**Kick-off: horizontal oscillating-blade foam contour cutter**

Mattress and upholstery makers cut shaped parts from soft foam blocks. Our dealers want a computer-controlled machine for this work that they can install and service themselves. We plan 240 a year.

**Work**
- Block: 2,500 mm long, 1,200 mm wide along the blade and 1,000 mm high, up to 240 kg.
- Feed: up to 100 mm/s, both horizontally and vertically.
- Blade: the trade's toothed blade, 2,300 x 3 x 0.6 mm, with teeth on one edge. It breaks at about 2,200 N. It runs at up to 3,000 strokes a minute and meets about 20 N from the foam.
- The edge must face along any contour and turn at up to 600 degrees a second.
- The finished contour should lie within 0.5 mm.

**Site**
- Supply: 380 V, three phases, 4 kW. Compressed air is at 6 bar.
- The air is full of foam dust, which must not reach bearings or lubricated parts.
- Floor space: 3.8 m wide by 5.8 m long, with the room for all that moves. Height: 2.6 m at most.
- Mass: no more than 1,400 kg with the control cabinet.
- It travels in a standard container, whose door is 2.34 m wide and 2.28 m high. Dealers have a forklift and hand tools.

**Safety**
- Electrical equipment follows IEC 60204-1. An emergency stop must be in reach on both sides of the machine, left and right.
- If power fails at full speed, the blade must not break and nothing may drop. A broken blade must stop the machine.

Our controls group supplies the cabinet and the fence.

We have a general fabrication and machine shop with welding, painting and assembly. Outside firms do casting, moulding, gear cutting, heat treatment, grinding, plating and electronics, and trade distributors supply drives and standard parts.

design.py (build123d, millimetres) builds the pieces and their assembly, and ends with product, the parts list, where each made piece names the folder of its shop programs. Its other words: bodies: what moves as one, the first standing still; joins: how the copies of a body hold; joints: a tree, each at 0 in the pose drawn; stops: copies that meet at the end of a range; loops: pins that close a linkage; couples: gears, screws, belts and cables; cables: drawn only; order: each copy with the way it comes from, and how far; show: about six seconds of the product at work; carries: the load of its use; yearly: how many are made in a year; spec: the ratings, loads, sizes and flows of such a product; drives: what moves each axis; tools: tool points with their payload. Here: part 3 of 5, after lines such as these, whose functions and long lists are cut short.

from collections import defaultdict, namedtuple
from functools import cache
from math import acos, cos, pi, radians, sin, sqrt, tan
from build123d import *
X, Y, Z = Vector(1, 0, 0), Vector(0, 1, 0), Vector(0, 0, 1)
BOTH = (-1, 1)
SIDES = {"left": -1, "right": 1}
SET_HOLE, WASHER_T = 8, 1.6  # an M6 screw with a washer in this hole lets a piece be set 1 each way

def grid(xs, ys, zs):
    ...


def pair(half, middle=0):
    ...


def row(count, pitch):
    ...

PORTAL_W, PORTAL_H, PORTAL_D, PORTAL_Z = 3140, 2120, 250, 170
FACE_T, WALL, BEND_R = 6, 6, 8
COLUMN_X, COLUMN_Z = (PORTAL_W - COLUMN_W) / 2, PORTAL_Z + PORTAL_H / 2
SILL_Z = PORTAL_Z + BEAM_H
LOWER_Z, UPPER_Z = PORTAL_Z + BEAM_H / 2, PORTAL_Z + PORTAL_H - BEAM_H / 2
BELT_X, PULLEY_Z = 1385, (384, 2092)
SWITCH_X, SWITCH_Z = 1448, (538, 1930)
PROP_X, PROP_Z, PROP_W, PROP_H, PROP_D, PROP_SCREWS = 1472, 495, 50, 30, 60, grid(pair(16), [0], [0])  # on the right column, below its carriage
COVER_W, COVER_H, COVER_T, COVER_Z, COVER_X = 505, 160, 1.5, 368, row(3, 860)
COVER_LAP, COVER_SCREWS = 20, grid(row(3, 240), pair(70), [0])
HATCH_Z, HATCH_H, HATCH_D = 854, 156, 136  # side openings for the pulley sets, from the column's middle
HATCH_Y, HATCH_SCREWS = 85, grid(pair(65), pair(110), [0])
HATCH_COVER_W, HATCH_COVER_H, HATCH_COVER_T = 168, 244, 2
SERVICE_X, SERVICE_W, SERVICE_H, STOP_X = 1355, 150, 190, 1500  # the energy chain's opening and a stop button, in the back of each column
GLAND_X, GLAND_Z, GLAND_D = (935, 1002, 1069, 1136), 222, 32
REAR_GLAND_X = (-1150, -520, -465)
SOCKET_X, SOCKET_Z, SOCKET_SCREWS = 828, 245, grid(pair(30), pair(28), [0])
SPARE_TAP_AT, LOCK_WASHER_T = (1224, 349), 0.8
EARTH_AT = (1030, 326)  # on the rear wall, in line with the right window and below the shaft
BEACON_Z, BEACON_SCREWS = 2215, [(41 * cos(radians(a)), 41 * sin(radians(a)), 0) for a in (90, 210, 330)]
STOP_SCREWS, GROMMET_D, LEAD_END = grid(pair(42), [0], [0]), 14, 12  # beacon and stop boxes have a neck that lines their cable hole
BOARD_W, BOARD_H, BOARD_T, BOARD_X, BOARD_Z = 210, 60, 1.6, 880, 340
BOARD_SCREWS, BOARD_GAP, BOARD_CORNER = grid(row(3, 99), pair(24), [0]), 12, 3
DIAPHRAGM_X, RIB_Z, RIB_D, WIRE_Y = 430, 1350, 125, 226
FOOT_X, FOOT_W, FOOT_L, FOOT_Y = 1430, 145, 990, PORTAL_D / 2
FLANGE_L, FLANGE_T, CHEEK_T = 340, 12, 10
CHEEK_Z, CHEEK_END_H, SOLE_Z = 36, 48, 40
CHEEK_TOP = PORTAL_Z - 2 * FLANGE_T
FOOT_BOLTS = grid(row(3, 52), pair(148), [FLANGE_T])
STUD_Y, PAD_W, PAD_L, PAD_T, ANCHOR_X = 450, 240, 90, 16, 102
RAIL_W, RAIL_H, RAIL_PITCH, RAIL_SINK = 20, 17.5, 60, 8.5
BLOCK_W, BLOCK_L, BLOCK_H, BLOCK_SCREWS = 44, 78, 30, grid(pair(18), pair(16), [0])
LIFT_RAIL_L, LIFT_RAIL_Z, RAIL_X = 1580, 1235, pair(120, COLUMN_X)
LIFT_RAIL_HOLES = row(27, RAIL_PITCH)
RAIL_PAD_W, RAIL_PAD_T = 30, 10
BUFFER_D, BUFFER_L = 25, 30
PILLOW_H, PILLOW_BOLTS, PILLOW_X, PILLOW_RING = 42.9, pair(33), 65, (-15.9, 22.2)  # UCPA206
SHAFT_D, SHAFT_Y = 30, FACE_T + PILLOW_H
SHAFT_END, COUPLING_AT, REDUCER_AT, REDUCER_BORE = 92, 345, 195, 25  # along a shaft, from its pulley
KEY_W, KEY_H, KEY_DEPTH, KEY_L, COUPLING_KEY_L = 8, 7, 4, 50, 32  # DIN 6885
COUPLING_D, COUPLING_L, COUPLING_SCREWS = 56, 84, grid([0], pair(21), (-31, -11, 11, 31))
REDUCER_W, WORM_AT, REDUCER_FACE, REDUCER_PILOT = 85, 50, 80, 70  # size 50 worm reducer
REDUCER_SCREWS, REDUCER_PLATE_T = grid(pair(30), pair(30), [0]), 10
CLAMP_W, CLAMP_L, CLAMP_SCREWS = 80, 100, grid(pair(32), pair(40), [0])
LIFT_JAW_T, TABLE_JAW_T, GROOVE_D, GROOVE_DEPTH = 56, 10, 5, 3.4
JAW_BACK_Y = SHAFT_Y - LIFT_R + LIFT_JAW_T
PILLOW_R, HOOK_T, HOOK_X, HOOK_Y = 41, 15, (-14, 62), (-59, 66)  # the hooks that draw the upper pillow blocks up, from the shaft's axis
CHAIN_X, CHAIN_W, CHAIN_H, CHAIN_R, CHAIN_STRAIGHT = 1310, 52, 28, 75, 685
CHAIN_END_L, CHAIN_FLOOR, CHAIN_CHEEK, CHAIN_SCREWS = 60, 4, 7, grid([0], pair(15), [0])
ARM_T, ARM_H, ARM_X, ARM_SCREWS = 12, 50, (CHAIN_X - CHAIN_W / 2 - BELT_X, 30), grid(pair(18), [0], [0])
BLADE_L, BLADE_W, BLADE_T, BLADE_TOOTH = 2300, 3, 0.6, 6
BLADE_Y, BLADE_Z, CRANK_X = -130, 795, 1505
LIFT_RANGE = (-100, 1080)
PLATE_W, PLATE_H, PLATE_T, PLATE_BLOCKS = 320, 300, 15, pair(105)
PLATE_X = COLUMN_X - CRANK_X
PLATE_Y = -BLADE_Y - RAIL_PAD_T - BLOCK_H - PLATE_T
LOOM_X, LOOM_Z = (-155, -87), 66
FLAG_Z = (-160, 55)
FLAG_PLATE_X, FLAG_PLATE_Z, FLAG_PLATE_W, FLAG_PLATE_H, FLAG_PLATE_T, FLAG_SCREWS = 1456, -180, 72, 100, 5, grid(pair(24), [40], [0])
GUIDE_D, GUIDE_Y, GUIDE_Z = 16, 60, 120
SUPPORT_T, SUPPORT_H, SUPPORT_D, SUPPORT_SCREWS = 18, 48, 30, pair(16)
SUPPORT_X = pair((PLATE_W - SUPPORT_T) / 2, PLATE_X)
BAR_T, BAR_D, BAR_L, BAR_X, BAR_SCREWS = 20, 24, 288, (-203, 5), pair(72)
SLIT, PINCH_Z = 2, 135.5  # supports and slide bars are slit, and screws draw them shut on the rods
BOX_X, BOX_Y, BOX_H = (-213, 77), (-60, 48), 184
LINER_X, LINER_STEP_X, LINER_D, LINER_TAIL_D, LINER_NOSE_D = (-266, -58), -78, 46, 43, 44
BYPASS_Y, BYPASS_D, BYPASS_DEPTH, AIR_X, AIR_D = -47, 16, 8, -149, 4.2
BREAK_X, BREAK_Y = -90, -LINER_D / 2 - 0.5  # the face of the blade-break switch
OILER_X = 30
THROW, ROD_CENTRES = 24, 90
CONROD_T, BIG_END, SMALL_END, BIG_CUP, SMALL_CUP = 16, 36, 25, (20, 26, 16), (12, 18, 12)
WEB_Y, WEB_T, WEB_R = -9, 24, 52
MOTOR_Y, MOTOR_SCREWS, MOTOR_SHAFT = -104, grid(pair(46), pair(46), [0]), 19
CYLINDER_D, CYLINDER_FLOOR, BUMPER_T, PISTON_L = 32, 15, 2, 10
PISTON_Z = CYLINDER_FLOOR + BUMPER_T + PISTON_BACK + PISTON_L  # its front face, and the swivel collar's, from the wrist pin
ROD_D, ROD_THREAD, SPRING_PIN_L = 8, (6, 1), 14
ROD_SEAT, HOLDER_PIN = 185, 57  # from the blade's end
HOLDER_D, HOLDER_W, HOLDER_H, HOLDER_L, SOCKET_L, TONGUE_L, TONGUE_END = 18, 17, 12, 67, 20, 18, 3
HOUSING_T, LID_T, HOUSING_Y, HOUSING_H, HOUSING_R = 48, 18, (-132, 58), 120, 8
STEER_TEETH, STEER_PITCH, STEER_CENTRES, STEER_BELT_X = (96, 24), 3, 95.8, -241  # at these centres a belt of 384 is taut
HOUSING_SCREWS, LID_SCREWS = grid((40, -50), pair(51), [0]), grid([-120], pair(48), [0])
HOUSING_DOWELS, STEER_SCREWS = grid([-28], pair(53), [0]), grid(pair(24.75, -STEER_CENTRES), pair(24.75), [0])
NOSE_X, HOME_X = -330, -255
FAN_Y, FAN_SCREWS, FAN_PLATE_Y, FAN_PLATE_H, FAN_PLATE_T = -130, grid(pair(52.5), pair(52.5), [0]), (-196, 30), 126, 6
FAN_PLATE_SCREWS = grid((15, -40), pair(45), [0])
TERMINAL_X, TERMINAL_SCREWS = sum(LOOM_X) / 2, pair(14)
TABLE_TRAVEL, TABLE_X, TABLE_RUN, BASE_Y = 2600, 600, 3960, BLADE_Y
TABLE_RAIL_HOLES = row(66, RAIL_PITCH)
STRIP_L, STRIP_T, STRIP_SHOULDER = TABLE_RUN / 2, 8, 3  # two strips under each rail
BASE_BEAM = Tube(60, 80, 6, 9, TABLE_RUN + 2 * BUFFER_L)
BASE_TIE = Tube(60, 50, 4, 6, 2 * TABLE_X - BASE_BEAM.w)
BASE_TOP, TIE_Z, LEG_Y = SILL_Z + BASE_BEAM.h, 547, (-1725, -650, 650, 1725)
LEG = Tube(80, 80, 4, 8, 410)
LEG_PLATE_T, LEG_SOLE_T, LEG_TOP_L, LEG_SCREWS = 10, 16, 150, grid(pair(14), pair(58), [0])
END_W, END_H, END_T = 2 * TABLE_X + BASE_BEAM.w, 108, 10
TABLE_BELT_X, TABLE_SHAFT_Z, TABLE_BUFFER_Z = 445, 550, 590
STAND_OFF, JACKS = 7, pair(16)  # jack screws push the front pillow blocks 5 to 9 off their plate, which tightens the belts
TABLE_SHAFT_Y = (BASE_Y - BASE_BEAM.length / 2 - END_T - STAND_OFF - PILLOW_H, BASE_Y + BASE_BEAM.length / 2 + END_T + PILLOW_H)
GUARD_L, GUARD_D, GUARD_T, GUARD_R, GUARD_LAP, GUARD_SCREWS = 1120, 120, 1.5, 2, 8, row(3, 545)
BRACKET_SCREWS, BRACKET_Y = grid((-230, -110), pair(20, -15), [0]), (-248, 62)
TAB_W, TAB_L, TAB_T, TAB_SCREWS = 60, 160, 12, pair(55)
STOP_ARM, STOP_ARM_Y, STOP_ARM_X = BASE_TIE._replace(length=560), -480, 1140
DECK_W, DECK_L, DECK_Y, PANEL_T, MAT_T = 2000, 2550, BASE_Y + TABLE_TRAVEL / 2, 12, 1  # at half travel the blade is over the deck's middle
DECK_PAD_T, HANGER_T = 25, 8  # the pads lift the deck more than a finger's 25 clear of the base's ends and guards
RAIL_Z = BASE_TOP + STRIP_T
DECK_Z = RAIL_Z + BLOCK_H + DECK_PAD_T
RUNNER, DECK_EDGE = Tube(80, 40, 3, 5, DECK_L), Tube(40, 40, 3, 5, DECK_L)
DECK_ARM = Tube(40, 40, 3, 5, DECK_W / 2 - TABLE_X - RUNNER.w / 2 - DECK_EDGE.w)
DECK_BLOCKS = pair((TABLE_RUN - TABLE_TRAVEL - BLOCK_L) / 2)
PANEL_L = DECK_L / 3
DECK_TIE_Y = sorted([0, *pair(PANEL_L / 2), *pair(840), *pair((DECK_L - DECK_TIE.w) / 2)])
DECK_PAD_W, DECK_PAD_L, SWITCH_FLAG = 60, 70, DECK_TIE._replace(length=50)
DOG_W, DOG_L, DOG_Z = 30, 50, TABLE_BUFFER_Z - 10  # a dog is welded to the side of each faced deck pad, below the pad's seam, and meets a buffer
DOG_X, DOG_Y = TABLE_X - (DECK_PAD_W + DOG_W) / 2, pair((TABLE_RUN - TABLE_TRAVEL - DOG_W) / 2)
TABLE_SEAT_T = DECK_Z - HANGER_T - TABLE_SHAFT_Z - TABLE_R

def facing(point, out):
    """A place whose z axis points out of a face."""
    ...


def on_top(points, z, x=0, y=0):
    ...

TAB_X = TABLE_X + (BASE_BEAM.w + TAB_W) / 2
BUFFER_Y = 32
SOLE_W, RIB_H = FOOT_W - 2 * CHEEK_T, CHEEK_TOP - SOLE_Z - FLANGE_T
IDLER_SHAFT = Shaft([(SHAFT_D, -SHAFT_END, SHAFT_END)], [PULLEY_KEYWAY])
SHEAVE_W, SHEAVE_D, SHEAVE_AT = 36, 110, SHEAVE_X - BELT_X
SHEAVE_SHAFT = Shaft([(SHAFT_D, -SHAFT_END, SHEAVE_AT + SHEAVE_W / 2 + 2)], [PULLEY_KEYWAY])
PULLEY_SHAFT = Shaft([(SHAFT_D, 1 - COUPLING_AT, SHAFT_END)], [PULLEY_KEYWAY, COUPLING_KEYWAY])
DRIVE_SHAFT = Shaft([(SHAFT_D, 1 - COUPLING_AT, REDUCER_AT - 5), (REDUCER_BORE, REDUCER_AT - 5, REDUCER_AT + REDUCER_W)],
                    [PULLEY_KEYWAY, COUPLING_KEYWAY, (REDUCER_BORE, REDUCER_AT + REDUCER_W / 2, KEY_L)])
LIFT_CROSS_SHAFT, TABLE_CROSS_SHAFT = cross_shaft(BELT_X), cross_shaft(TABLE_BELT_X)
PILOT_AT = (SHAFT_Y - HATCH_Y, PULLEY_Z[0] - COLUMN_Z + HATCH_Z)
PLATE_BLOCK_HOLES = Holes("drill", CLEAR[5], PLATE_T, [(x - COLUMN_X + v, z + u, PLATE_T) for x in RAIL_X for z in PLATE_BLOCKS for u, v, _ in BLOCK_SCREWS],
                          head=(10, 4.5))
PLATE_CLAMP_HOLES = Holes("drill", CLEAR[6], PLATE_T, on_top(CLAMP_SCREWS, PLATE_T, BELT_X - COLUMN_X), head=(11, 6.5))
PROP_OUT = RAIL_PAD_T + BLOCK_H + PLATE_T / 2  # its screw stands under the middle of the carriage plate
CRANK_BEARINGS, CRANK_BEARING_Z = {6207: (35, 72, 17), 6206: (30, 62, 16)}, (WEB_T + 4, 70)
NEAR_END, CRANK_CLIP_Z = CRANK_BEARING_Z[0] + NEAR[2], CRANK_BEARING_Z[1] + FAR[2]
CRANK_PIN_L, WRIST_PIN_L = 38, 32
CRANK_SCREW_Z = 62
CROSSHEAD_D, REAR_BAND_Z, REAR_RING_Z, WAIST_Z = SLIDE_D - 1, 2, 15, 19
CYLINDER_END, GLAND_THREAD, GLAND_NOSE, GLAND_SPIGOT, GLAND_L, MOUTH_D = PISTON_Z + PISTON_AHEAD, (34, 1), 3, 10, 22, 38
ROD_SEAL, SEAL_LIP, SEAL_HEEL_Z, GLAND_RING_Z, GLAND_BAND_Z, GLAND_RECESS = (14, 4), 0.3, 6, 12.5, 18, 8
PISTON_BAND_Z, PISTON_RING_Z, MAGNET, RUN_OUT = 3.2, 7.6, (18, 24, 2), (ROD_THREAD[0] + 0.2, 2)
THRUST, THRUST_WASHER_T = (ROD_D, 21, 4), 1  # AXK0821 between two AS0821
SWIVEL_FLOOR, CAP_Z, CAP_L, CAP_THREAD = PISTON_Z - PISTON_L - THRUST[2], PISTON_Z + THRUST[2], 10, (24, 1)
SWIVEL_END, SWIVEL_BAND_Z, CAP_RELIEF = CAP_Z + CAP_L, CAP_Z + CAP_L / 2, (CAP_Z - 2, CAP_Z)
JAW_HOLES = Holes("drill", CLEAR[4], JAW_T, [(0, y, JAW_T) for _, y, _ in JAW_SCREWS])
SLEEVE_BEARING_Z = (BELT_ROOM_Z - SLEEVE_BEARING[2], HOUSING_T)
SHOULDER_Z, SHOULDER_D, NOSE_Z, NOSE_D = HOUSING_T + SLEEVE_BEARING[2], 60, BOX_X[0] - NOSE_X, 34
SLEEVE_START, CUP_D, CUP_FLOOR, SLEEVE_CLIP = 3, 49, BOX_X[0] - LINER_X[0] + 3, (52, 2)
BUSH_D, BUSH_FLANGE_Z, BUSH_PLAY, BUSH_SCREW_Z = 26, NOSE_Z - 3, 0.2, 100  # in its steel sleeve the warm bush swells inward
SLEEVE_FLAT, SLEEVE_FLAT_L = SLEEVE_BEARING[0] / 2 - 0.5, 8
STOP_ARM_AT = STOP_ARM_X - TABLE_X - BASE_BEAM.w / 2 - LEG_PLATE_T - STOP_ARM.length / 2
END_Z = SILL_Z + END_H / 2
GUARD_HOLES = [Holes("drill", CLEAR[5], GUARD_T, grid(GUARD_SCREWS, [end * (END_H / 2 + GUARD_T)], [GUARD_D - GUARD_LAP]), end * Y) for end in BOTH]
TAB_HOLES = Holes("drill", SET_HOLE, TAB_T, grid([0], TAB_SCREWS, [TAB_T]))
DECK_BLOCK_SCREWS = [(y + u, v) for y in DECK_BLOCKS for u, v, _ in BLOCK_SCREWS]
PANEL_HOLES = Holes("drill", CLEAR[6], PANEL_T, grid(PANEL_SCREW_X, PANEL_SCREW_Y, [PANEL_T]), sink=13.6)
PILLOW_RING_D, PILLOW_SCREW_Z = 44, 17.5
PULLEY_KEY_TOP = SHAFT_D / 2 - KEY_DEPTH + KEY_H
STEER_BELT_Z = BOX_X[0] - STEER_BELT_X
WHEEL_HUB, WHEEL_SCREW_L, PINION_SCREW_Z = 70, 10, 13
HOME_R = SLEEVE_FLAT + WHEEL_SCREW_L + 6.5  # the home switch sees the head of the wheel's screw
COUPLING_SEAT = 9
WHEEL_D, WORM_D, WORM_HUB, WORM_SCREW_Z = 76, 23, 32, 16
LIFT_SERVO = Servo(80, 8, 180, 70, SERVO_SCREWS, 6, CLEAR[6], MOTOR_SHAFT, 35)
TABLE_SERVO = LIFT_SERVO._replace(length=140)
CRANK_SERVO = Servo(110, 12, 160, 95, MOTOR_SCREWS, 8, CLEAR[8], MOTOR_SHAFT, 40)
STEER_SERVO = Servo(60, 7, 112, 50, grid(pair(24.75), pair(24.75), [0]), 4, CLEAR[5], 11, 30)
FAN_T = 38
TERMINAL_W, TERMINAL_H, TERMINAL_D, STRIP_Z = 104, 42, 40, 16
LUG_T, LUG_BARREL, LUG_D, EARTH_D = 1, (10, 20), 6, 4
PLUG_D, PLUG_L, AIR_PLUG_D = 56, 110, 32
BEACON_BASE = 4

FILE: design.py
@cache
def make_blade():  # along x, teeth toward +y; the toothed edge is bevelled from both sides
    with BuildPart() as blade:
        with BuildSketch():
            tips = row((BLADE_L - 80) // BLADE_TOOTH, BLADE_TOOTH)
            edge = [p for x in tips[::-1] for p in ((x + BLADE_TOOTH / 2, BLADE_W / 2), (x, BLADE_W / 2 - 0.5))]
            Polygon((-BLADE_L / 2, -BLADE_W / 2), (BLADE_L / 2, -BLADE_W / 2), (BLADE_L / 2, BLADE_W / 2), *edge, (tips[0] - BLADE_TOOTH / 2, BLADE_W / 2),
                    (-BLADE_L / 2, BLADE_W / 2), align=None)
        extrude(amount=BLADE_T / 2, both=True)
        with BuildSketch(Plane.YZ):
            Polygon((-BLADE_W, -BLADE_T), (-0.7, -BLADE_T), (BLADE_W / 2 + 0.2, 0), (-0.7, BLADE_T), (-BLADE_W, BLADE_T), align=None)
        extrude(amount=BLADE_L, both=True, mode=Mode.INTERSECT)
    return blade.part


# ================================================================ where each copy goes, what it moves with, and when it is put in
at, bodies, joins, order, stops = defaultdict(list), defaultdict(list, frame=[]), [], [], []
WASHERS = {4: 0.8, 6: WASHER_T, 14: 2.5}


def place(origin, x=X, z=Z):
    return Plane(origin=origin, x_dir=x, z_dir=z).location


def on(where, points, out=Z):
    """Places on a piece that stands at `where`."""
    return [where * facing(point, out) for point in points]


def fit(piece, *places, body="frame"):
    """Adds copies of a piece, and gives their names."""
    names = [f"{piece}-{len(at[piece]) + k + 1}" for k in range(len(places))]
    at[piece] += places
    bodies[body] += names
    return names


def put(names, way=None, travel=300, **more):
    return {"put": names, **({"from": way, "travel": travel} if way else {}), **more}


def axis_of(where):
    return Plane(where).z_dir


def fasten(screw_name, places, body="frame", room=10, **more):
    """The step that drives screws, all the same way."""
    return put(fit(screw_name, *places, body=body), axis_of(places[0]), int(screw_name.split("x")[-1]) + room, **more)


def with_washers(screw_name, seats, body="frame"):
    """The two steps that put washers on seats and drive screws through them."""
    d = int(screw_name.split("M")[-1].split("x")[0])
    return [put(fit(f"Washer M{d}", *seats, body=body), axis_of(seats[0]), 30), fasten(screw_name, [p * Pos(0, 0, WASHERS[d]) for p in seats], body)]


def group(name, *steps):
    """Builds something on the bench, and gives the name to put it in by."""
    order.append({"group": name, "steps": list(steps)})
    return ["@" + name]


def join(how, names, *others):
    joins.extend([a, b, how] for a in names for other in others for b in other)


def join_each(how, names, others):
    joins.extend([a, b, how] for a, b in zip(names, others))


def ball_bearing(size, where, inner_body, outer_body):
    return fit(f"Bearing {size} inner", where, body=inner_body) + fit(f"Bearing {size} outer", where, body=outer_body)


def front(x, y, z):
    return place((x, y, z), X, -Y)


# ---------------------------------------------------------------- feet and portal (MAG welded)
foot_bolts = []
for side, s in SIDES.items():
    x = s * FOOT_X
    sole = fit("Foot sole", Pos(x, FOOT_Y, SOLE_Z))
    ribs = fit("Foot rib", *[front(x, y + CHEEK_T / 2, CHEEK_TOP - RIB_H / 2) for y in pair(PORTAL_D / 2, FOOT_Y)])
    cheeks = fit("Foot cheek", *[place((x + u - CHEEK_T / 2, FOOT_Y, CHEEK_Z), Y, X) for u in pair((FOOT_W - CHEEK_T) / 2)])
    top = fit("Foot top", Pos(x, FOOT_Y, CHEEK_TOP))
    join("weld", cheeks, sole, ribs, top)
    join("weld", ribs, sole)
    studs = [Pos(x, y, 0) for y in pair(STUD_Y, FOOT_Y)]
    weldment = group(f"{side} foot", put(sole), put(ribs, Z), put(cheeks[:1], -X), put(cheeks[1:], X), put(top, Z))
    order += [put(fit("Floor pad", *studs), Z), put(fit("Levelling stud", *[p * Pos(0, 0, 90) for p in studs]), Z),
              put(fit("Nut M16", *[p * Pos(0, 0, SOLE_Z - 14.8) for p in studs]), Z), put(weldment, Z),
              put(fit("Nut M16", *[p * Pos(0, 0, SOLE_Z + FLANGE_T) for p in studs]), Z)]
    foot_bolts += on(Pos(x, FOOT_Y, PORTAL_Z - FLANGE_T), FOOT_BOLTS)

column_at = [place((s * COLUMN_X, PORTAL_D, COLUMN_Z), -s * Z, -Y) for s in BOTH]
BUFFER_Z = (BLADE_Z + LIFT_RANGE[0] - CLAMP_L / 2 - BUFFER_L, BLADE_Z + LIFT_RANGE[1] + CLAMP_L / 2 + BUFFER_L)
columns = fit("Column channel", *column_at)
beams = fit("Lower beam channel", front(0, PORTAL_D, LOWER_Z)) + fit("Upper beam channel", front(0, PORTAL_D, UPPER_Z))
column_faces = fit("Left column face", front(-COLUMN_X, FACE_T, COLUMN_Z)) + fit("Right column face", front(COLUMN_X, FACE_T, COLUMN_Z))
beam_faces = fit("Lower beam face", front(0, FACE_T, LOWER_Z)) + fit("Upper beam face", front(0, FACE_T, UPPER_Z))
inner_plates, rail_pads, flanges = [], [], []
for s, column, face in zip(BOTH, columns, column_faces):
    levels = {"Column cap": (PORTAL_Z, PORTAL_Z + PORTAL_H - WALL), "Column diaphragm": (BUFFER_Z[0] - WALL, BUFFER_Z[1]), "Column rib": (RIB_Z,)}
    plates = [name for piece, zs in levels.items() for name in fit(piece, *[place((s * COLUMN_X, FACE_T, z + WALL * (s < 0)), s * X, s * Z) for z in zs])]
    pads = fit("Rail pad", *[place((s * x, 0, LIFT_RAIL_Z), Z, -Y) for x in RAIL_X])
    flange = fit("Foot flange", Pos(s * FOOT_X, FOOT_Y, PORTAL_Z - FLANGE_T))
    join("weld", [column], plates, beams, [face], flange)
    join("weld", [face], pads, beam_faces, plates[:2], flange)
    inner_plates, rail_pads, flanges = inner_plates + plates, rail_pads + pads, flanges + flange
for z, beam, face in zip((LOWER_Z, UPPER_Z), beams, beam_faces):
    plates = fit("Beam diaphragm", *[place((x + WALL / 2, FACE_T, z), Z, -X) for x in pair(DIAPHRAGM_X)])
    join("weld", [beam], plates, [face])
    inner_plates += plates
portal = group("portal", put(columns[:1]), put(beams, X), put(columns[1:], X), put(inner_plates, -Y), put(column_faces, -Y), put(beam_faces, -Y),
               put(rail_pads, -Y), put(flanges, -Z))
order += [put(portal, Z), fasten("Screw M12x25", foot_bolts)]

# ---------------------------------------------------------------- rails, buffers and the fixed electrics
lift_rail_at = [place((s * x, -RAIL_PAD_T, LIFT_RAIL_Z), Z, -Y) for s in BOTH for x in RAIL_X]
order += [put(fit("Lift rail", *lift_rail_at), -Y),
          fasten("Screw M5x16", [p for where in lift_rail_at for p in on(where, grid(LIFT_RAIL_HOLES, [0], [RAIL_H - RAIL_SINK]))])]
lift_buffers = [fit("Buffer", *[facing((x, BUFFER_Y, z), way) for x in pair(BELT_X)]) for z, way in zip(BUFFER_Z, (Z, -Z))]
order += [put(names, path=[way * 40, -Y * 200]) for names, way in zip(lift_buffers, (Z, -Z))]
LIMIT_Y = -31
order += [put(fit("Limit switch", *[front(-SWITCH_X, LIMIT_Y, z) for z in SWITCH_Z]), -Y), put(fit("Lock nut M18", *[front(-SWITCH_X, 0, z) for z in SWITCH_Z]), -Y)]
prop_at, prop_top = front(PROP_X, 0, PROP_Z), Pos(PROP_X, -PROP_OUT, PROP_Z + PROP_H / 2)
prop_screw = group("prop screw", put(fit("Prop screw", prop_top * Pos(0, 0, 8.4))), put(fit("Nut M10", prop_top), -Z, 100))
order += [put(group("prop", put(fit("Carriage prop", prop_at)), put(prop_screw, Z, 100)), -Y),
          fasten("Screw M8x70", on(prop_at, on_top(PROP_SCREWS, PROP_D)))]
board_at = front(BOARD_X, PORTAL_D - WALL - BOARD_GAP, BOARD_Z)
order += [put(fit("Board spacer", *on(board_at, on_top(BOARD_SCREWS, -BOARD_GAP))), -Y, 400), put(fit("Junction board", board_at), -Y, 400),
          fasten("Button screw M4x8", on(board_at, on_top(BOARD_SCREWS, BOARD_T)))]
gland_at = [front(x, 0, GLAND_Z) for x in GLAND_X]
rear_gland_at = [place((x, PORTAL_D, GLAND_Z), X, Y) for x in REAR_GLAND_X]
order += [put(fit("Cable gland", *gland_at), -Y), put(fit("Cable gland", *rear_gland_at), Y)]
socket_at, beacon_at = front(SOCKET_X, 0, SOCKET_Z), front(0, 0, BEACON_Z)
order += [put(fit("Signal socket", socket_at), -Y), fasten("Screw M5x20", on(socket_at, on_top(SOCKET_SCREWS, 12))),
          put(fit("Beacon base", beacon_at) + fit("Beacon lens", beacon_at), -Y), fasten("Screw M4x10", on(beacon_at, on_top(BEACON_SCREWS, BEACON_BASE))),
          fasten("Screw M8x10", [front(SPARE_TAP_AT[0], 0, SPARE_TAP_AT[1])])]


def stop_button(where):
    return [put(fit("Stop box", where) + fit("Stop button", where), axis_of(where)), fasten("Screw M5x10", on(where, on_top(STOP_SCREWS, 4)))]


for x in pair(STOP_X):
    order += stop_button(place((x, PORTAL_D, COLUMN_Z), Z, Y))

# ---------------------------------------------------------------- the portal's earth stud: its lugs lie on bare metal, inside the lower beam
earth_at = place((EARTH_AT[0], PORTAL_D - WALL, EARTH_AT[1]), -Z, -Y)
lug_at = [earth_at * Pos(0, 0, LOCK_WASHER_T + k * LUG_T) * Rot(0, 0, turned_by) for k, turned_by in enumerate((45, -45))]
order.append(put(fit("Earth stud", facing((EARTH_AT[0], PORTAL_D, EARTH_AT[1]), Y)), Y, 30))
for name, where in (("Lock washer M8", earth_at), ("Earth lug M8", lug_at[0]), ("Earth lug M8", lug_at[1]), ("Nut M8", lug_at[1] * Pos(0, 0, LUG_T))):
    order.append(put(fit(name, where), -Y, 400))


# ---------------------------------------------------------------- the pieces that lift and table share
def keyed(shaft, keyways, where, body):
    """Taps a shaft's keys into their tight keyways."""
    keys = [fit(f"Key {KEY_W}x{KEY_H}x{length}", where * Pos(d / 2 - KEY_DEPTH, 0, middle), body=body)[0] for d, middle, length in keyways]
    join("press", keys, shaft)  # the keys sit tight on their flanks only
    return put(keys, Plane(where).x_dir)

def pulley_set(name, shaft_piece, size, pulley_piece, where, body, *last):
    """A shaft with its pulley and two pillow blocks, built on the bench."""
    shaft, out = fit(shaft_piece, where, body=body), axis_of(where)
    pulley = fit(pulley_piece, where, body=body)
    steps = [put(shaft), keyed(shaft, size.keyways[:1], where, body), put(pulley, out, 400),
             fasten("Set screw M8x10", on(where, [(PULLEY_KEY_TOP + 10, 0, 0)], X), body)]
    for end in BOTH:
        pillow = where * Pos(0, 0, end * PILLOW_X) * Rot(90 - 90 * end, 0, 0)
        steps += [put(fit("Pillow block", pillow) + fit("Pillow ring", pillow, body=body), end * out, 400),
                  fasten("Set screw M6x8", on(pillow, [(SHAFT_D / 2 + 8, 0, PILLOW_SCREW_Z)], X), body)]
    if size.keyways[1:]:
        steps.append(keyed(shaft, size.keyways[1:], where, body))
    if size is SHEAVE_SHAFT:
        steps += [put(fit("Sheave", where * Pos(0, 0, SHEAVE_AT), body=body), out),
                  put(fit("Set screw M8x20", *on(where, [(SHAFT_D / 2 + 20, 0, SHEAVE_AT)], X), body=body), Plane(where).x_dir, 60)]
    return group(name, *steps, *last), shaft, pulley


def pillow_bolts(where, wall, bolt):
    return with_washers(bolt, on(where, grid([-PILLOW_H - wall], PILLOW_BOLTS, pair(PILLOW_X)), -X))


def coupling(where, shafts, body, path):
    halves = fit("Coupling body", where, body=body) + fit("Coupling cap", where, body=body)
    join("clamp", halves, shafts)
    screws = on(where, [(-COUPLING_SEAT, y, z) for _, y, z in COUPLING_SCREWS], -X)
    return [put(halves[:1], path=path), put(halves[1:], -Y), fasten("Screw M6x20", screws, body)]


def gear_motor(name, size, where):
    """A worm reducer with its servo; gives the bench steps and the servo's place."""
    word, motor_at = name.title(), where * place((REDUCER_FACE, WORM_AT, 0), Z, -X)
    unit = fit(f"{word} reducer", where) + fit(f"{word} worm wheel", where, body=f"{name} shaft") + fit(f"{word} worm", motor_at, body=f"{name} rotor")
    motor = fit(f"{word} servo", motor_at) + fit(f"{word} servo rotor", motor_at, body=f"{name} rotor")
    return [put(unit), put(motor, Y), fasten("Screw M6x20", on(motor_at, on_top(size.screws, -size.flange_t), -Z)),
            fasten("Set screw M5x5", on(motor_at, [(0, MOTOR_SHAFT / 2 + 5, WORM_SCREW_Z)], Y), f"{name} rotor", 60)], motor_at


# ---------------------------------------------------------------- lift drive: the pulley sets go in through the side openings
cross_at = place((0, SHAFT_Y, PULLEY_Z[0]), Y, X)
lift_cross = fit("Lift cross shaft", cross_at, body="lift shaft")
order.append(put(group("lift cross shaft", put(lift_cross), keyed(lift_cross, LIFT_CROSS_SHAFT.keyways, cross_at, "lift shaft")), X, 2800))
lift_pulleys = {}
for side, s in SIDES.items():
    lower, upper = (place((s * BELT_X, SHAFT_Y, z), Y, s * X) for z in PULLEY_Z)
    drive, shaft, pulley = pulley_set(f"{side} lift pulley", *(("Drive shaft", DRIVE_SHAFT) if s < 0 else ("Pulley shaft", PULLEY_SHAFT)), "Lift pulley", lower,
                                      "lift shaft")
    pillows_x = pair(PILLOW_X, s * BELT_X)
    hooks = fit("Tension hook", *[place((x - HOOK_T / 2, SHAFT_Y, PULLEY_Z[1]), Y, X) for x in pillows_x])
    idle, _, idler = pulley_set(f"{side} lift idler", *(("Idler shaft", IDLER_SHAFT) if s < 0 else ("Sheave shaft", SHEAVE_SHAFT)), "Lift pulley", upper,
                                f"{side} lift idler", put(hooks, Y, 100))
    lift_pulleys[side] = pulley + idler
    order += [put(drive, path=[Y * 24, s * X * 600]), *pillow_bolts(lower, FACE_T, "Bolt M14x25"), put(idle, path=[Y * 24, s * X * 400]),
              *pillow_bolts(upper, FACE_T, "Bolt M14x25"), fasten("Screw M8x150", [Pos(x, SHAFT_Y, PORTAL_Z + PORTAL_H) for x in pillows_x]),
              *coupling(lower * Pos(0, 0, -COUPLING_AT), shaft + lift_cross, "lift shaft", [Y * 30, -Z * 46, -Y * 300])]
hatch_at = {(s, z): place((s * PORTAL_W / 2, HATCH_Y, COLUMN_Z + z), Y, s * X) for s in BOTH for z in pair(HATCH_Z)}
reducer_hatch = hatch_at.pop((-1, -HATCH_Z))
reducer_plate_at = place((-PORTAL_W / 2 - REDUCER_PLATE_T, HATCH_Y, COLUMN_Z - HATCH_Z), Y, X)
steps, lift_servo_at = gear_motor("lift", LIFT_SERVO, place((-BELT_X - REDUCER_AT - REDUCER_W / 2, SHAFT_Y, PULLEY_Z[0]), Y, X))
lift_drive = group("lift gear motor", *steps, put(fit("Reducer plate", reducer_plate_at), X),
                   fasten("Screw M8x20", on(reducer_plate_at, on_top(REDUCER_SCREWS, REDUCER_PLATE_T, *PILOT_AT))))
order += [put(lift_drive, -X), *with_washers("Screw M6x20", on(reducer_hatch, on_top(HATCH_SCREWS, REDUCER_PLATE_T)))]


# ---------------------------------------------------------------- carriages and heads; every screw of a head is set with thread locker
def head_point(s, x, y, z):
    return Vector(s * (CRANK_X + x), BLADE_Y + y, BLADE_Z + z)


def wrist_of(s):
    """Both cranks stand at dead centre, with their pins to the left."""
    return head_point(s, -s * THROW - ROD_CENTRES, 0, 0)


def blade_end(s):
    return wrist_of(s) - s * X * (PISTON_Z + ROD_SEAT)


def crank_servo_at(s):
    return place(head_point(s, 0, MOTOR_Y, 0), -X, Y)


def steering_servo_at(s):
    return place(head_point(s, BOX_X[0], -STEER_CENTRES, 0), -s * Z, -s * X)


def band(piece, where, z, body):
    """The step that springs a band or ring into its groove."""
    return put(fit(piece, where * Pos(0, 0, z), body=body), in_place="opened")


def swivel(where, rod_at, body):
    """The left crosshead's steps before its rod goes in, and the rod's own."""
    def thrust_bearing(face, way):
        cage_at, washer_at = (where * facing((0, 0, face + way * z), way * Z) for z in (THRUST_WASHER_T, 0))
        return fit("Thrust cage", cage_at, body=body) + fit("Thrust washer", washer_at, body="blade")

    outward = axis_of(rod_at)
    return ([band("Front band", where, SWIVEL_BAND_Z, body), put(thrust_bearing(PISTON_Z - PISTON_L, -1), -outward, 60)],
            [put(fit("Swivel cap", where * Pos(0, 0, CAP_Z), body=body), outward, 60), put(thrust_bearing(PISTON_Z, 1), outward, 40),
             put(fit("Swivel collar", rod_at * Pos(0, 0, ROD_SEAT), body="blade"), outward, 40)])


def tensioner(where, rod_at, body, crosshead):
    """The right crosshead's steps before its rod goes in, and the rod's own."""
    gland_at, piston_at, outward = where * Pos(0, 0, CYLINDER_END), rod_at * Pos(0, 0, ROD_SEAT), axis_of(rod_at)
    bumper = fit("Piston buffer", where * Pos(0, 0, CYLINDER_FLOOR), body=body)
    gland, seal = fit("Crosshead gland", gland_at, body=body), fit("Rod seal", gland_at * Pos(0, 0, SEAL_HEEL_Z), body=body)
    piston, magnet = fit("Tension piston", piston_at, body="blade"), fit("Piston magnet", piston_at * Pos(0, 0, PISTON_L - MAGNET[2]), body="blade")
    join("glue", bumper, crosshead)
    join("glue", magnet, piston)
    gland = group("gland", put(gland), put(seal, in_place="opened"), band("Front band", gland_at, GLAND_BAND_Z, body),
                  *[band(piece, gland_at, GLAND_RING_Z, body) for piece in ("Crosshead O-ring", "Crosshead ring")])
    piston = group("piston", put(piston), put(magnet, outward, 30), band("Piston band", piston_at, PISTON_BAND_Z, "blade"),
                   *[band(piece, piston_at, PISTON_RING_Z, "blade") for piece in ("Bore seal", "Piston ring")])
    return [put(bumper, -outward, 160)], [put(gland, outward, 100), put(piston, outward, 40)]


def slider(side, s):
    """Crosshead, connecting rod, blade rod and holder; it goes into the liner from the inner end."""
    body, conrod_body, inward = f"{side} crosshead", f"{side} conrod", -s * X
    where, rod_at = place(wrist_of(s), s * Z, inward), place(blade_end(s), Z, s * X)
    conrod_at = place(head_point(s, -s * THROW, CONROD_T / 2, 0), inward, -Y)
    conrod = fit("Connecting rod", conrod_at, body=conrod_body)
    cups = fit("Big end bearing", conrod_at, body=conrod_body)
    cups += fit("Small end bearing", conrod_at * Pos(ROD_CENTRES, 0, (CONROD_T - SMALL_CUP[2]) / 2), body=conrod_body)
    crosshead = fit("Swivel crosshead" if s < 0 else "Crosshead", where, body=body)
    wrist_pin = fit("Wrist pin", *on(where, [(0, -WRIST_PIN_L / 2, 0)], Y), body=body)
    rod, holder = fit("Blade rod", rod_at, body="blade"), fit("Blade holder", rod_at, body="blade")
    pin = fit("Spring pin", *on(rod_at, [(0, -SPRING_PIN_L / 2, HOLDER_PIN)], Y), body="blade")
    join("press", cups, conrod)
    join("press", wrist_pin, crosshead)
    join("press", pin, holder, rod)
    before, on_rod = swivel(where, rod_at, body) if s < 0 else tensioner(where, rod_at, body, crosshead)
    return group(f"{side} slider", put(crosshead), put(group(f"{side} connecting rod", put(conrod), put(cups, -Y)), s * X), put(wrist_pin, Y),
                 band("Rear band", where, REAR_BAND_Z, body), *[band(piece, where, REAR_RING_Z, body) for piece in ("Crosshead O-ring", "Crosshead ring")],
                 *before, put(group(f"{side} blade rod", put(rod), put(holder, inward), put(pin, Y, 30), *on_rod), inward))


def crank_set(side, s):
    """The crank in its cover, on its servo. Each bearing is pressed on by its inner ring; the large one is bonded in its seat, and the small one floats."""
    carriage, body, where = f"{side} carriage", f"{side} crank", place(head_point(s, 0, WEB_Y, 0), -X, -Y)
    cover, crank = fit("Crank cover", where, body=carriage), fit("Crank", where, body=body)
    pin, clip = fit("Crank pin", where * Pos(THROW, 0, 2 * WEB_Y), body=body), fit("Circlip 30", where * Pos(0, 0, CRANK_CLIP_Z), body=body)
    near, far = (ball_bearing(size, where * Pos(0, 0, z), body, carriage) for size, z in zip(CRANK_BEARINGS, CRANK_BEARING_Z))
    join("press", crank, pin, near[:1], far[:1])
    join("glue", cover, near[1:])
    join("snap", clip, crank)
    motor = fit("Crank servo", crank_servo_at(s), body=carriage) + fit("Crank servo rotor", crank_servo_at(s) * Rot(0, 0, 180), body=body)
    return group(f"{side} crank set", put(crank), put(pin, Y), put(near, -Y), put(cover, -Y), put(far, -Y), put(clip, -Y), put(motor, -Y),
                 fasten("Set screw M5x5", on(where, [(0, MOTOR_SHAFT / 2 + 5, CRANK_SCREW_Z)], Y), body, 70))


def steering_gear(side, s):
    """Housing, sleeve, belt and servo. The sleeve's bearings are pressed on it, and slide into their seats."""
    carriage, body, rotor_body, inward = f"{side} carriage", f"{side} sleeve", f"{side} steering rotor", -s * X
    where, sleeve_at = (place(head_point(s, BOX_X[0], 0, 0), x, inward) for x in (Y, Z))
    motor_at = steering_servo_at(s)
    sleeve = fit("Steering sleeve", sleeve_at, body=body)
    bearings = [ball_bearing(6811, sleeve_at * Pos(0, 0, z), body, carriage) for z in SLEEVE_BEARING_Z]
    clip = fit("Circlip 55", sleeve_at * Pos(0, 0, SLEEVE_BEARING_Z[0] - SLEEVE_CLIP[1]), body=body)
    join("press", sleeve, [inner for inner, _ in bearings])
    join("snap", clip, sleeve)
    spindle = group(f"{side} spindle", put(sleeve), put(bearings[1], -inward), put(fit("Steering wheel", sleeve_at, body=body), -inward),
                    fasten("Screw M5x10", on(sleeve_at, [(SLEEVE_FLAT + WHEEL_SCREW_L, 0, BOX_X[0] - HOME_X)], X), body), put(bearings[0], -inward),
                    put(clip, -inward), *[put(fit("Square bush", sleeve_at * Rot(0, 0, half), body=body), inward) for half in (0, 180)],
                    fasten("Set screw M5x6", on(sleeve_at, [(NOSE_D / 2, 0, BUSH_SCREW_Z)], X), body))
    motor = group(f"{side} steering motor", put(fit("Steering servo", motor_at, body=carriage) + fit("Steering servo rotor", motor_at, body=rotor_body)),
                  put(fit("Steering pinion", motor_at, body=rotor_body), inward),
                  fasten("Set screw M4x6", on(motor_at, [(STEER_SERVO.shaft / 2 + 5, 0, PINION_SCREW_Z)], X), rotor_body))
    housing, lid = fit("Steering housing", where, body=carriage), fit("Steering lid", where * Pos(0, 0, HOUSING_T), body=carriage)
    dowels = [fit("Dowel 6x16", *on(where, on_top(HOUSING_DOWELS, z - 8)), body=carriage) for z in (0, HOUSING_T)]
    join("press", housing, *dowels)
    return where, group(f"{side} steering gear", put(housing), put(dowels[0], -inward), put(dowels[1], inward), put(motor, -inward),
                        *with_washers("Screw M4x16", on(motor_at, on_top(STEER_SERVO.screws, -STEER_SERVO.flange_t), -Z), carriage),
                        # the slack belt is laid over the pinion's flange, and the wheel, which has none, slides into it
                        put(fit("Steering belt", where * Pos(0, 0, STEER_BELT_Z), body=carriage), in_place="threaded"), put(spindle, inward), put(lid, inward),
                        fasten("Screw M6x30", on(where, on_top(LID_SCREWS, HOUSING_T + LID_T)), carriage),
                        put(fit("Home switch", facing(head_point(s, HOME_X, 0, HOME_R), -Z), body=carriage), Z),
                        put(fit("Thin nut M8", Pos(head_point(s, HOME_X, 0, HOUSING_H / 2)), body=carriage), Z),
                        put(fit("Air fitting", facing(head_point(s, HOME_X, 0, -HOUSING_H / 2), -Z), body=carriage), -Z))


def cutting_head(side, s):
    carriage, inward = f"{side} carriage", -s * X
    sliding, cranking, (housing_at, steering), motor_at = slider(side, s), crank_set(side, s), steering_gear(side, s), crank_servo_at(s)
    terminal_at, fan_plate_at = front(*head_point(s, TERMINAL_X, BOX_Y[0], LOOM_Z)), place(head_point(s, BOX_X[1], 0, 0), Y, s * X)
    bar_at = [place(head_point(s, x, BOX_Y[1], 0), X, Y) for x in BAR_X]
    support_at = [[front(*head_point(s, x, PLATE_Y, z)) for z in pair(GUIDE_Z)] for x in SUPPORT_X]
    box = fit("Head box", place(head_point(s, 0, 0, 0), s * X, s * Z), body=carriage)
    liner = fit("Liner", place(head_point(s, LINER_X[1], 0, 0), s * Z, inward), body=carriage)
    join("glue", liner, box)
    bars, supports = fit("Slide bar", *bar_at, body=carriage), [fit("Rod support", *places, body=carriage) for places in support_at]
    guides = fit("Guide rod", *[facing(head_point(s, PLATE_X, GUIDE_Y, z), X) for z in pair(GUIDE_Z)], body=carriage)
    join("clamp", bars, guides)
    for names in supports:
        join_each("clamp", names, guides)
    steps = [put(box), put(liner, inward), put(sliding, inward, 400), put(cranking, -Y),
             fasten("Screw M8x70", on(motor_at, on_top(MOTOR_SCREWS, -CRANK_SERVO.flange_t), -Z), carriage),
             put(fit("Breather plug", facing(head_point(s, -THROW, BOX_Y[1], 0), Y), body=carriage), Y, 30),
             put(steering, inward), fasten("Screw M6x80", on(housing_at, on_top(HOUSING_SCREWS, HOUSING_T + LID_T)), carriage),
             put(bars, Y),
             fasten("Screw M8x30", [p for where in bar_at for p in on(where, grid([0], BAR_SCREWS, [BAR_D - 9]))], carriage),
             put(guides, s * X, 400), *with_washers("Screw M6x25", [p for where in bar_at for p in on(where, grid([0], pair(PINCH_Z), [0]), -Z)], carriage),
             *[put(names, way) for names, way in zip(supports, (inward, -inward))],
             put(fit("Terminal box", terminal_at, body=carriage), -Y), fasten("Screw M4x50", on(terminal_at, grid(TERMINAL_SCREWS, [0], [TERMINAL_D])), carriage),
             put(fit("Fan plate", fan_plate_at, body=carriage), s * X), fasten("Screw M6x16", on(fan_plate_at, on_top(FAN_PLATE_SCREWS, FAN_PLATE_T)), carriage),
             put(fit("Fan", fan_plate_at * Pos(FAN_Y, 0, FAN_PLATE_T), body=carriage), s * X),
             fasten("Screw M4x45", on(fan_plate_at, on_top(FAN_SCREWS, FAN_PLATE_T + FAN_T, FAN_Y)), carriage),
             put(fit("Oiler", Pos(head_point(s, OILER_X, 0, BOX_H / 2)), body=carriage), Z),
             put(fit("Drain plug", facing(head_point(s, OILER_X, 0, -BOX_H / 2), -Z), body=carriage), -Z)]
    port_at = place(head_point(s, AIR_X, BOX_Y[1], 0), X, Y)  # the left box needs no air, and its port is plugged
    steps.append(put(fit("Air elbow" if s > 0 else "Set screw M5x5", port_at, body=carriage), Y, 30))
    if s > 0:  # if the blade breaks, the air drives the piston back, and its magnet passes this switch
        steps += [put(fit("Blade switch", facing(head_point(s, BREAK_X, BREAK_Y, 0), Y), body=carriage), -Y),
                  put(fit("Thin nut M8", front(*head_point(s, BREAK_X, BOX_Y[0], 0)), body=carriage), -Y)]
    screws = [p for places in support_at for where in places for p in on(where, grid([0], SUPPORT_SCREWS, [SUPPORT_D]))]
    return [put(group(f"{side} head", *steps), -Y), fasten("Screw M6x40", screws, carriage)]


def chain_anchor(where, body, drive):
    """The steps that screw an arm on, with one end of an energy chain; `drive` gives the steps for the arm's screws."""
    end_at = where * Pos(CHAIN_X - BELT_X, 0, ARM_T)
    return [put(fit("Chain arm", where, body=body), axis_of(where)), *drive(on(where, on_top(ARM_SCREWS, ARM_T))),
            put(fit("Chain end", end_at, body=body), axis_of(where)), fasten("Button screw M5x12", on(end_at, on_top(CHAIN_SCREWS, CHAIN_FLOOR)), body)]


lift_belts = {}
for side, s in SIDES.items():
    carriage, plate_back = f"{side} carriage", -RAIL_PAD_T - BLOCK_H
    plate_at, service_at = place((s * COLUMN_X, plate_back, BLADE_Z), s * X, -Y), place((s * SERVICE_X, PORTAL_D, COLUMN_Z), s * X, Y)
    for z in PLATE_BLOCKS:
        order.append(put(fit("Rail block", *[place((s * x, -RAIL_PAD_T, BLADE_Z + z), Z, -Y) for x in RAIL_X], body=carriage), Z, 1500))
    jaw = group(f"{side} belt jaw", put(fit("Lift belt jaw", front(s * BELT_X, JAW_BACK_Y, BLADE_Z), body=carriage)),
                *chain_anchor(place((s * BELT_X, JAW_BACK_Y, BLADE_Z), s * X, Y), carriage, lambda seats: [fasten("Screw M6x25", seats, carriage)]))
    hatch = group(f"{side} chain hatch", put(fit("Chain hatch", service_at)),
                  *chain_anchor(place((s * BELT_X, PORTAL_D, COLUMN_Z), s * X, -Y), "frame", lambda seats: with_washers("Screw M6x20", seats)))
    lift_belts[side] = fit("Lift belt", place((s * BELT_X, SHAFT_Y, PULLEY_Z[0]), Z, X))
    steps = [put(fit("Carriage plate", plate_at, body=carriage)),
             put(fit("Loom gland", *[facing((s * (CRANK_X + x), plate_back, BLADE_Z + LOOM_Z), Y) for x in LOOM_X], body=carriage), Y, 40)]
    if s < 0:  # the heads of two bolts trip the limit switches
        flag_at = front(-FLAG_PLATE_X, plate_back - PLATE_T, BLADE_Z + FLAG_PLATE_Z)
        low, high = (facing((-SWITCH_X, plate_back, BLADE_Z + z), Y) for z in FLAG_Z)
        trip = group("trip bolt", put(fit("Bolt M10x25", low, body=carriage)), put(fit("Nut M10", low * Pos(0, 0, -PLATE_T), body=carriage), -Y, 40))
        steps += [fasten("Bolt M10x12", [high], carriage), put(fit("Lift flag", flag_at, body=carriage), -Y),
                  fasten("Button screw M5x12", on(flag_at, on_top(FLAG_SCREWS, FLAG_PLATE_T)), carriage), put(trip, Y, 40)]
    order += [put(jaw, path=[Y * 60, Z * (COLUMN_Z - BLADE_Z), Y * 300]), put(lift_belts[side], in_place="threaded"),
              put(fit("Lift belt seat", place((s * BELT_X, plate_back, BLADE_Z), X, Y), body=carriage), -Y), put(group(f"{side} plate", *steps), -Y)]
    for name, holes in (("Screw M5x16", PLATE_BLOCK_HOLES), ("Screw M6x55", PLATE_CLAMP_HOLES)):
        order.append(fasten(name, on(plate_at, on_top(holes.points, PLATE_T - holes.head[1])), carriage))
    order += [put(hatch, Y), fasten("Screw M6x16", on(service_at, on_top(HATCH_SCREWS, WALL))), *cutting_head(side, s)]

# ---------------------------------------------------------------- table base, passed through the opening
beam_at = [place((x, BASE_Y, BASE_TOP - BASE_BEAM.h / 2), Y, Z) for x in pair(TABLE_X)]
base_beams = fit("Base beam", *beam_at)
base_ties = fit("Base tie", *[Pos(0, BASE_Y + y, TIE_Z) for y in LEG_Y])
base_ends = fit("Base end", *[front(0, y + END_T / 2, END_Z) for y in pair((BASE_BEAM.length + END_T) / 2, BASE_Y)])
tab_at = [Pos(x, PORTAL_D / 2, SILL_Z) for x in pair(TAB_X)]
base_tabs = fit("Base tab", *tab_at)
join("weld", base_beams, base_ties, base_ends)
join_each("weld", base_beams, base_tabs)
steps = [put(base_beams[:1]), put(base_ties, X), put(base_beams[1:], X), put(base_ends[:1], -Y), put(base_ends[1:], Y), put(base_tabs, Z)]
for s, beam in zip(BOTH, base_beams):
    strips = fit("Rail strip", *[place((s * TABLE_X, y, BASE_TOP), -s * Y, Z) for y in pair(STRIP_L / 2, BASE_Y)])
    join("weld", [beam], strips)
    steps += [put([strip], Z) for strip in strips]
base = group("table base", *steps)
order += [put(base, path=[Z * 50, Y * 2600]), *with_washers("Screw M6x20", [p for where in tab_at for p in on(where, TAB_HOLES.points)])]
base_earth_at = tab_at[0] * place((0, 0, TAB_T), -X, Z)
lug_at.append(base_earth_at * Pos(0, 0, LOCK_WASHER_T))
for name, where in (("Lock washer M6", base_earth_at), ("Earth lug M6", lug_at[2]), ("Earth screw", lug_at[2] * Pos(0, 0, LUG_T))):
    order.append(put(fit(name, where), Z, 120))
leg_at = [Pos(x, BASE_Y + y, SILL_Z - LEG_PLATE_T) for x in pair(TABLE_X) for y in LEG_Y]
for k, where in enumerate(leg_at):
    sole_at, floor_at = where * Pos(0, 0, -LEG.length - LEG_SOLE_T), Pos(where.position.X, where.position.Y, 0)
    leg, top, sole = fit("Leg", where * place((0, 0, -LEG.length / 2), Z, X)), fit("Leg top", where), fit("Leg sole", sole_at)
    join("weld", leg, top, sole)
    foot = group(f"levelling foot {k + 1}", put(fit("Levelling foot", floor_at)), put(fit("Nut M16", sole_at * Pos(0, 0, -14.8)), Z))
    order.append(put(group(f"leg {k + 1}", put(leg), put(top, Z), put(sole, -Z), put(foot, -Z)), X * where.position.X / TABLE_X))
order.append(fasten("Screw M6x16", [p for where in leg_at for p in on(where, LEG_SCREWS, -Z)]))
arm_stop_at = []
for side, s in SIDES.items():
    flange_at = place((s * (TABLE_X + BASE_BEAM.w / 2), BASE_Y + STOP_ARM_Y, BASE_TOP - BASE_BEAM.h / 2), Z, s * X)
    arm_at = place(flange_at.position + s * X * (LEG_PLATE_T + STOP_ARM.length / 2), s * X, Z)
    arm, flange = fit("Stop arm", arm_at), fit("Leg top", flange_at)
    join("weld", arm, flange)
    arm_stop_at.append(arm_at * Pos(STOP_ARM_AT, 0, STOP_ARM.h / 2))
    order += [put(group(f"{side} stop arm", put(flange), put(arm, s * X)), s * X), fasten("Screw M6x16", on(flange_at, on_top(LEG_SCREWS, LEG_PLATE_T))),
              put(fit("Grommet", arm_at * Pos(STOP_ARM_AT, 0, -STOP_ARM.h / 2)), -Z, 30), *stop_button(arm_stop_at[-1])]
table_rail_at = [place((x, BASE_Y, RAIL_Z), Y, Z) for x in pair(TABLE_X)]
table_buffers = [fit("Buffer", *[facing((x, y, TABLE_BUFFER_Z), way) for x in pair(DOG_X)]) for y, way in zip(pair(BASE_BEAM.length / 2, BASE_Y), (Y, -Y))]
order += [put(names, way, 60) for names, way in zip(table_buffers, (Y, -Y))]
deck_blocks = []
for side, where in zip(SIDES, table_rail_at):
    blocks = fit("Rail block", *[where * Pos(DECK_Y + y - BASE_Y, 0, 0) for y in DECK_BLOCKS], body="deck")
    order.append(put(group(f"{side} table rail", put(fit("Table rail", where)), put(blocks[:1], Y, 1500), put(blocks[1:], Y)), Z, 100))
    deck_blocks += blocks
covered = [u for u in TABLE_RAIL_HOLES if any(abs(BASE_Y + u - DECK_Y - y) < BLOCK_L / 2 + 6 for y in DECK_BLOCKS)]
for holes, more in (([u for u in TABLE_RAIL_HOLES if u not in covered], {}), (covered, {"aside": {name: -Y * 2 * BLOCK_L for name in deck_blocks}})):
    order.append(fasten("Screw M5x16", [p for where in table_rail_at for p in on(where, grid(holes, [0], [RAIL_H - RAIL_SINK]))], room=60, **more))
switch_y, TABLE_SWITCH_Z = (BASE_Y + LEG_Y[0], BASE_Y + LEG_Y[-1]), DECK_Z - SWITCH_FLAG.h - 3
order += [put(fit("Limit switch", *[Pos(0, y, TABLE_SWITCH_Z) for y in switch_y]), Z),
          put(fit("Lock nut M18", *[Pos(0, y, TIE_Z + BASE_TIE.h / 2) for y in switch_y]), Z)]

# ---------------------------------------------------------------- table drive
cross_at = place((0, TABLE_SHAFT_Y[1], TABLE_SHAFT_Z), Y, X)
table_cross = fit("Table cross shaft", cross_at, body="table shaft")
table_pulleys, steps, bolts = {}, [put(table_cross), keyed(table_cross, TABLE_CROSS_SHAFT.keyways, cross_at, "table shaft")], []
for side, s in SIDES.items():
    ahead, rear = (place((s * TABLE_BELT_X, y, TABLE_SHAFT_Z), way, s * X) for y, way in zip(TABLE_SHAFT_Y, (-Y, Y)))
    drive, shaft, pulley = pulley_set(f"{side} table pulley", *(("Drive shaft", DRIVE_SHAFT) if s < 0 else ("Pulley shaft", PULLEY_SHAFT)), "Table pulley", rear,
                                      "table shaft")
    idle, _, idler = pulley_set(f"{side} table idler", "Idler shaft", IDLER_SHAFT, "Table pulley", ahead, f"{side} table idler")
    table_pulleys[side] = pulley + idler
    jacks = on(ahead, grid([-PILLOW_H - 20], [0], [z + u for z in pair(PILLOW_X) for u in JACKS]), -X)
    order += [fasten("Screw M8x20", jacks), put(idle, -Y), *pillow_bolts(ahead, END_T + STAND_OFF, "Bolt M14x35")]
    steps += [put(drive, s * X), *coupling(rear * Pos(0, 0, -COUPLING_AT), shaft + table_cross, "table shaft", [Y * 100])]
    bolts += pillow_bolts(rear, END_T, "Bolt M14x30")
order += [put(group("table drive shaft", *steps), Y), *bolts]
bracket_at = place((-TABLE_BELT_X - REDUCER_AT, TABLE_SHAFT_Y[1], TABLE_SHAFT_Z), Y, X)
steps, table_servo_at = gear_motor("table", TABLE_SERVO, place((-TABLE_BELT_X - REDUCER_AT - REDUCER_W / 2, TABLE_SHAFT_Y[1], TABLE_SHAFT_Z), Y, -X))
table_drive = group("table gear motor", *steps, put(fit("Reducer bracket", bracket_at), X),
                    fasten("Screw M8x20", on(bracket_at, on_top(REDUCER_SCREWS, REDUCER_PLATE_T))))
order += [put(table_drive, -X), *with_washers("Screw M6x20", on(bracket_at, BRACKET_SCREWS, -Z))]

# ---------------------------------------------------------------- deck
table_belts = {side: fit("Table belt", place((s * TABLE_BELT_X, TABLE_SHAFT_Y[0], TABLE_SHAFT_Z), Y, X)) for side, s in SIDES.items()}
hanger_at = [Pos(x, DECK_Y, DECK_Z - HANGER_T) for x in pair(TABLE_BELT_X)]
order += [put(fit("Table belt jaw", *[p * Pos(0, 0, -TABLE_SEAT_T - TABLE_JAW_T) for p in hanger_at], body="deck"), Z),
          put(table_belts["left"] + table_belts["right"], in_place="threaded"),
          put(fit("Table belt seat", *[p * Rot(180, 0, 0) for p in hanger_at], body="deck"), Z)]
for end in BOTH:
    where = place((0, BASE_Y + end * ((BASE_BEAM.length + END_T) / 2 + GUARD_D - GUARD_LAP), END_Z), X, -end * Y)
    order += [put(fit("End guard", where), end * Y), *[fasten("Button screw M5x8", on(where, holes.points, holes.out)) for holes in GUARD_HOLES]]

deck_middle = DECK_Z + RUNNER.h / 2
runner_at = [place((s * TABLE_X, DECK_Y, deck_middle), s * Y, Z) for s in BOTH]
runners = fit("Deck runner", *runner_at, body="deck")
deck_ties = fit("Deck tie", *[Pos(0, DECK_Y + y, deck_middle) for y in DECK_TIE_Y], body="deck")
hangers = fit("Belt hanger", *hanger_at, body="deck")
join("weld", deck_ties, runners)
join("weld", hangers, [deck_ties[DECK_TIE_Y.index(0)]])
steps = [put(runners[:1]), put(deck_ties, X), put(runners[1:], X), put(hangers, -Z)]
for s, runner in zip(BOTH, runners):
    arms = fit("Deck arm", *[Pos(s * (TABLE_X + (RUNNER.w + DECK_ARM.length) / 2), DECK_Y + y, deck_middle) for y in DECK_TIE_Y], body="deck")
    edge = fit("Deck edge", place((s * (DECK_W - DECK_EDGE.w) / 2, DECK_Y, deck_middle), Y, Z), body="deck")
    pads = fit("Deck pad", *[place((s * TABLE_X, DECK_Y + y, DECK_Z - DECK_PAD_T), Y, Z) for y in DECK_BLOCKS], body="deck")
    dogs = fit("Stop dog", *[Pos(s * DOG_X, DECK_Y + y, DOG_Z) for y in DOG_Y], body="deck")
    join("weld", [runner], arms, pads)
    join("weld", edge, arms)
    join_each("weld", dogs, pads)
    steps += [put(arms, s * X), put(edge, s * X), put(pads, -Z), put(dogs, -Z)]
flags = fit("Switch flag", *[Pos(0, y, DECK_Z - SWITCH_FLAG.h / 2) for y in pair(PANEL_L / 2, DECK_Y)], body="deck")
join_each("weld", flags, [deck_ties[DECK_TIE_Y.index(y)] for y in pair(PANEL_L / 2)])
steps.append(put(flags, -Z))
panel_at = [Pos(0, DECK_Y + y, DECK_Z + RUNNER.h) for y in row(3, PANEL_L)]
panels, mats = fit("Deck panel", *panel_at, body="deck"), fit("Deck mat", *[where * Pos(0, 0, PANEL_T) for where in panel_at], body="deck")
join_each("glue", mats, panels)
order += [put(group("deck frame", *steps), path=[Z * 60, Y * 500]),
          put(fit("Screw M5x30", *[p for where in runner_at for p in on(where, on_top(DECK_BLOCK_SCREWS, -RUNNER.h / 2))], body="deck"), Z, 80),
          fasten("Screw M6x60", [p for where in hanger_at for p in on(where, on_top(CLAMP_SCREWS, HANGER_T))], "deck"),
          *[put([panel], Z, 80) for panel in panels],
          fasten("Countersunk screw M6x60", [p for where in panel_at for p in on(where, PANEL_HOLES.points)], "deck")]
for s in BOTH:
    seats = [p for where in panel_at for p in on(where, on_top(PANEL_HOLES.points, -RUNNER.h), -Z) if s * p.position.X > 0]
    order.append(put(fit("Locking nut M6", *seats, body="deck"), path=[-Z * 9, s * X * 200, -Y * 2600]))
order += [put([mat], Z, 80) for mat in mats]

# ---------------------------------------------------------------- blade, covers and the plugs of the leads
BLADE_AT = (blade_end(-1) + blade_end(1)) / 2
jaw_at = [Pos(blade_end(s) - s * X * TONGUE_L / 2 + Z * BLADE_T / 2) for s in BOTH]
order += [put(fit("Blade", Pos(BLADE_AT), body="blade"), Z, 50), put(fit("Blade jaw", *jaw_at, body="blade"), Z, 50),
          fasten("Button screw M4x8", [p for where in jaw_at for p in on(where, JAW_HOLES.points)], "blade")]
cover_at = [front(x, 0, COVER_Z) for x in COVER_X]
order += [put(fit("Access cover", *cover_at), -Y, 50), fasten("Button screw M5x8", [p for where in cover_at for p in on(where, on_top(COVER_SCREWS, COVER_T))])]
for where in hatch_at.values():
    order += [put(fit("Hatch cover", where), axis_of(where)), fasten("Button screw M6x8", on(where, on_top(HATCH_SCREWS, HATCH_COVER_T)))]
PLUG_AT, AIR_PLUG_AT = [(x, y, PLUG_D / 2) for x, y in ((450, -635), (830, -560), (740, -495), (660, -430))], Vector(1010, -340, AIR_PLUG_D / 2)
order.append(put(fit("Lead plug", *[facing(point, X) for point in PLUG_AT]) + fit("Air plug", facing(AIR_PLUG_AT, -X)), Z, 100))
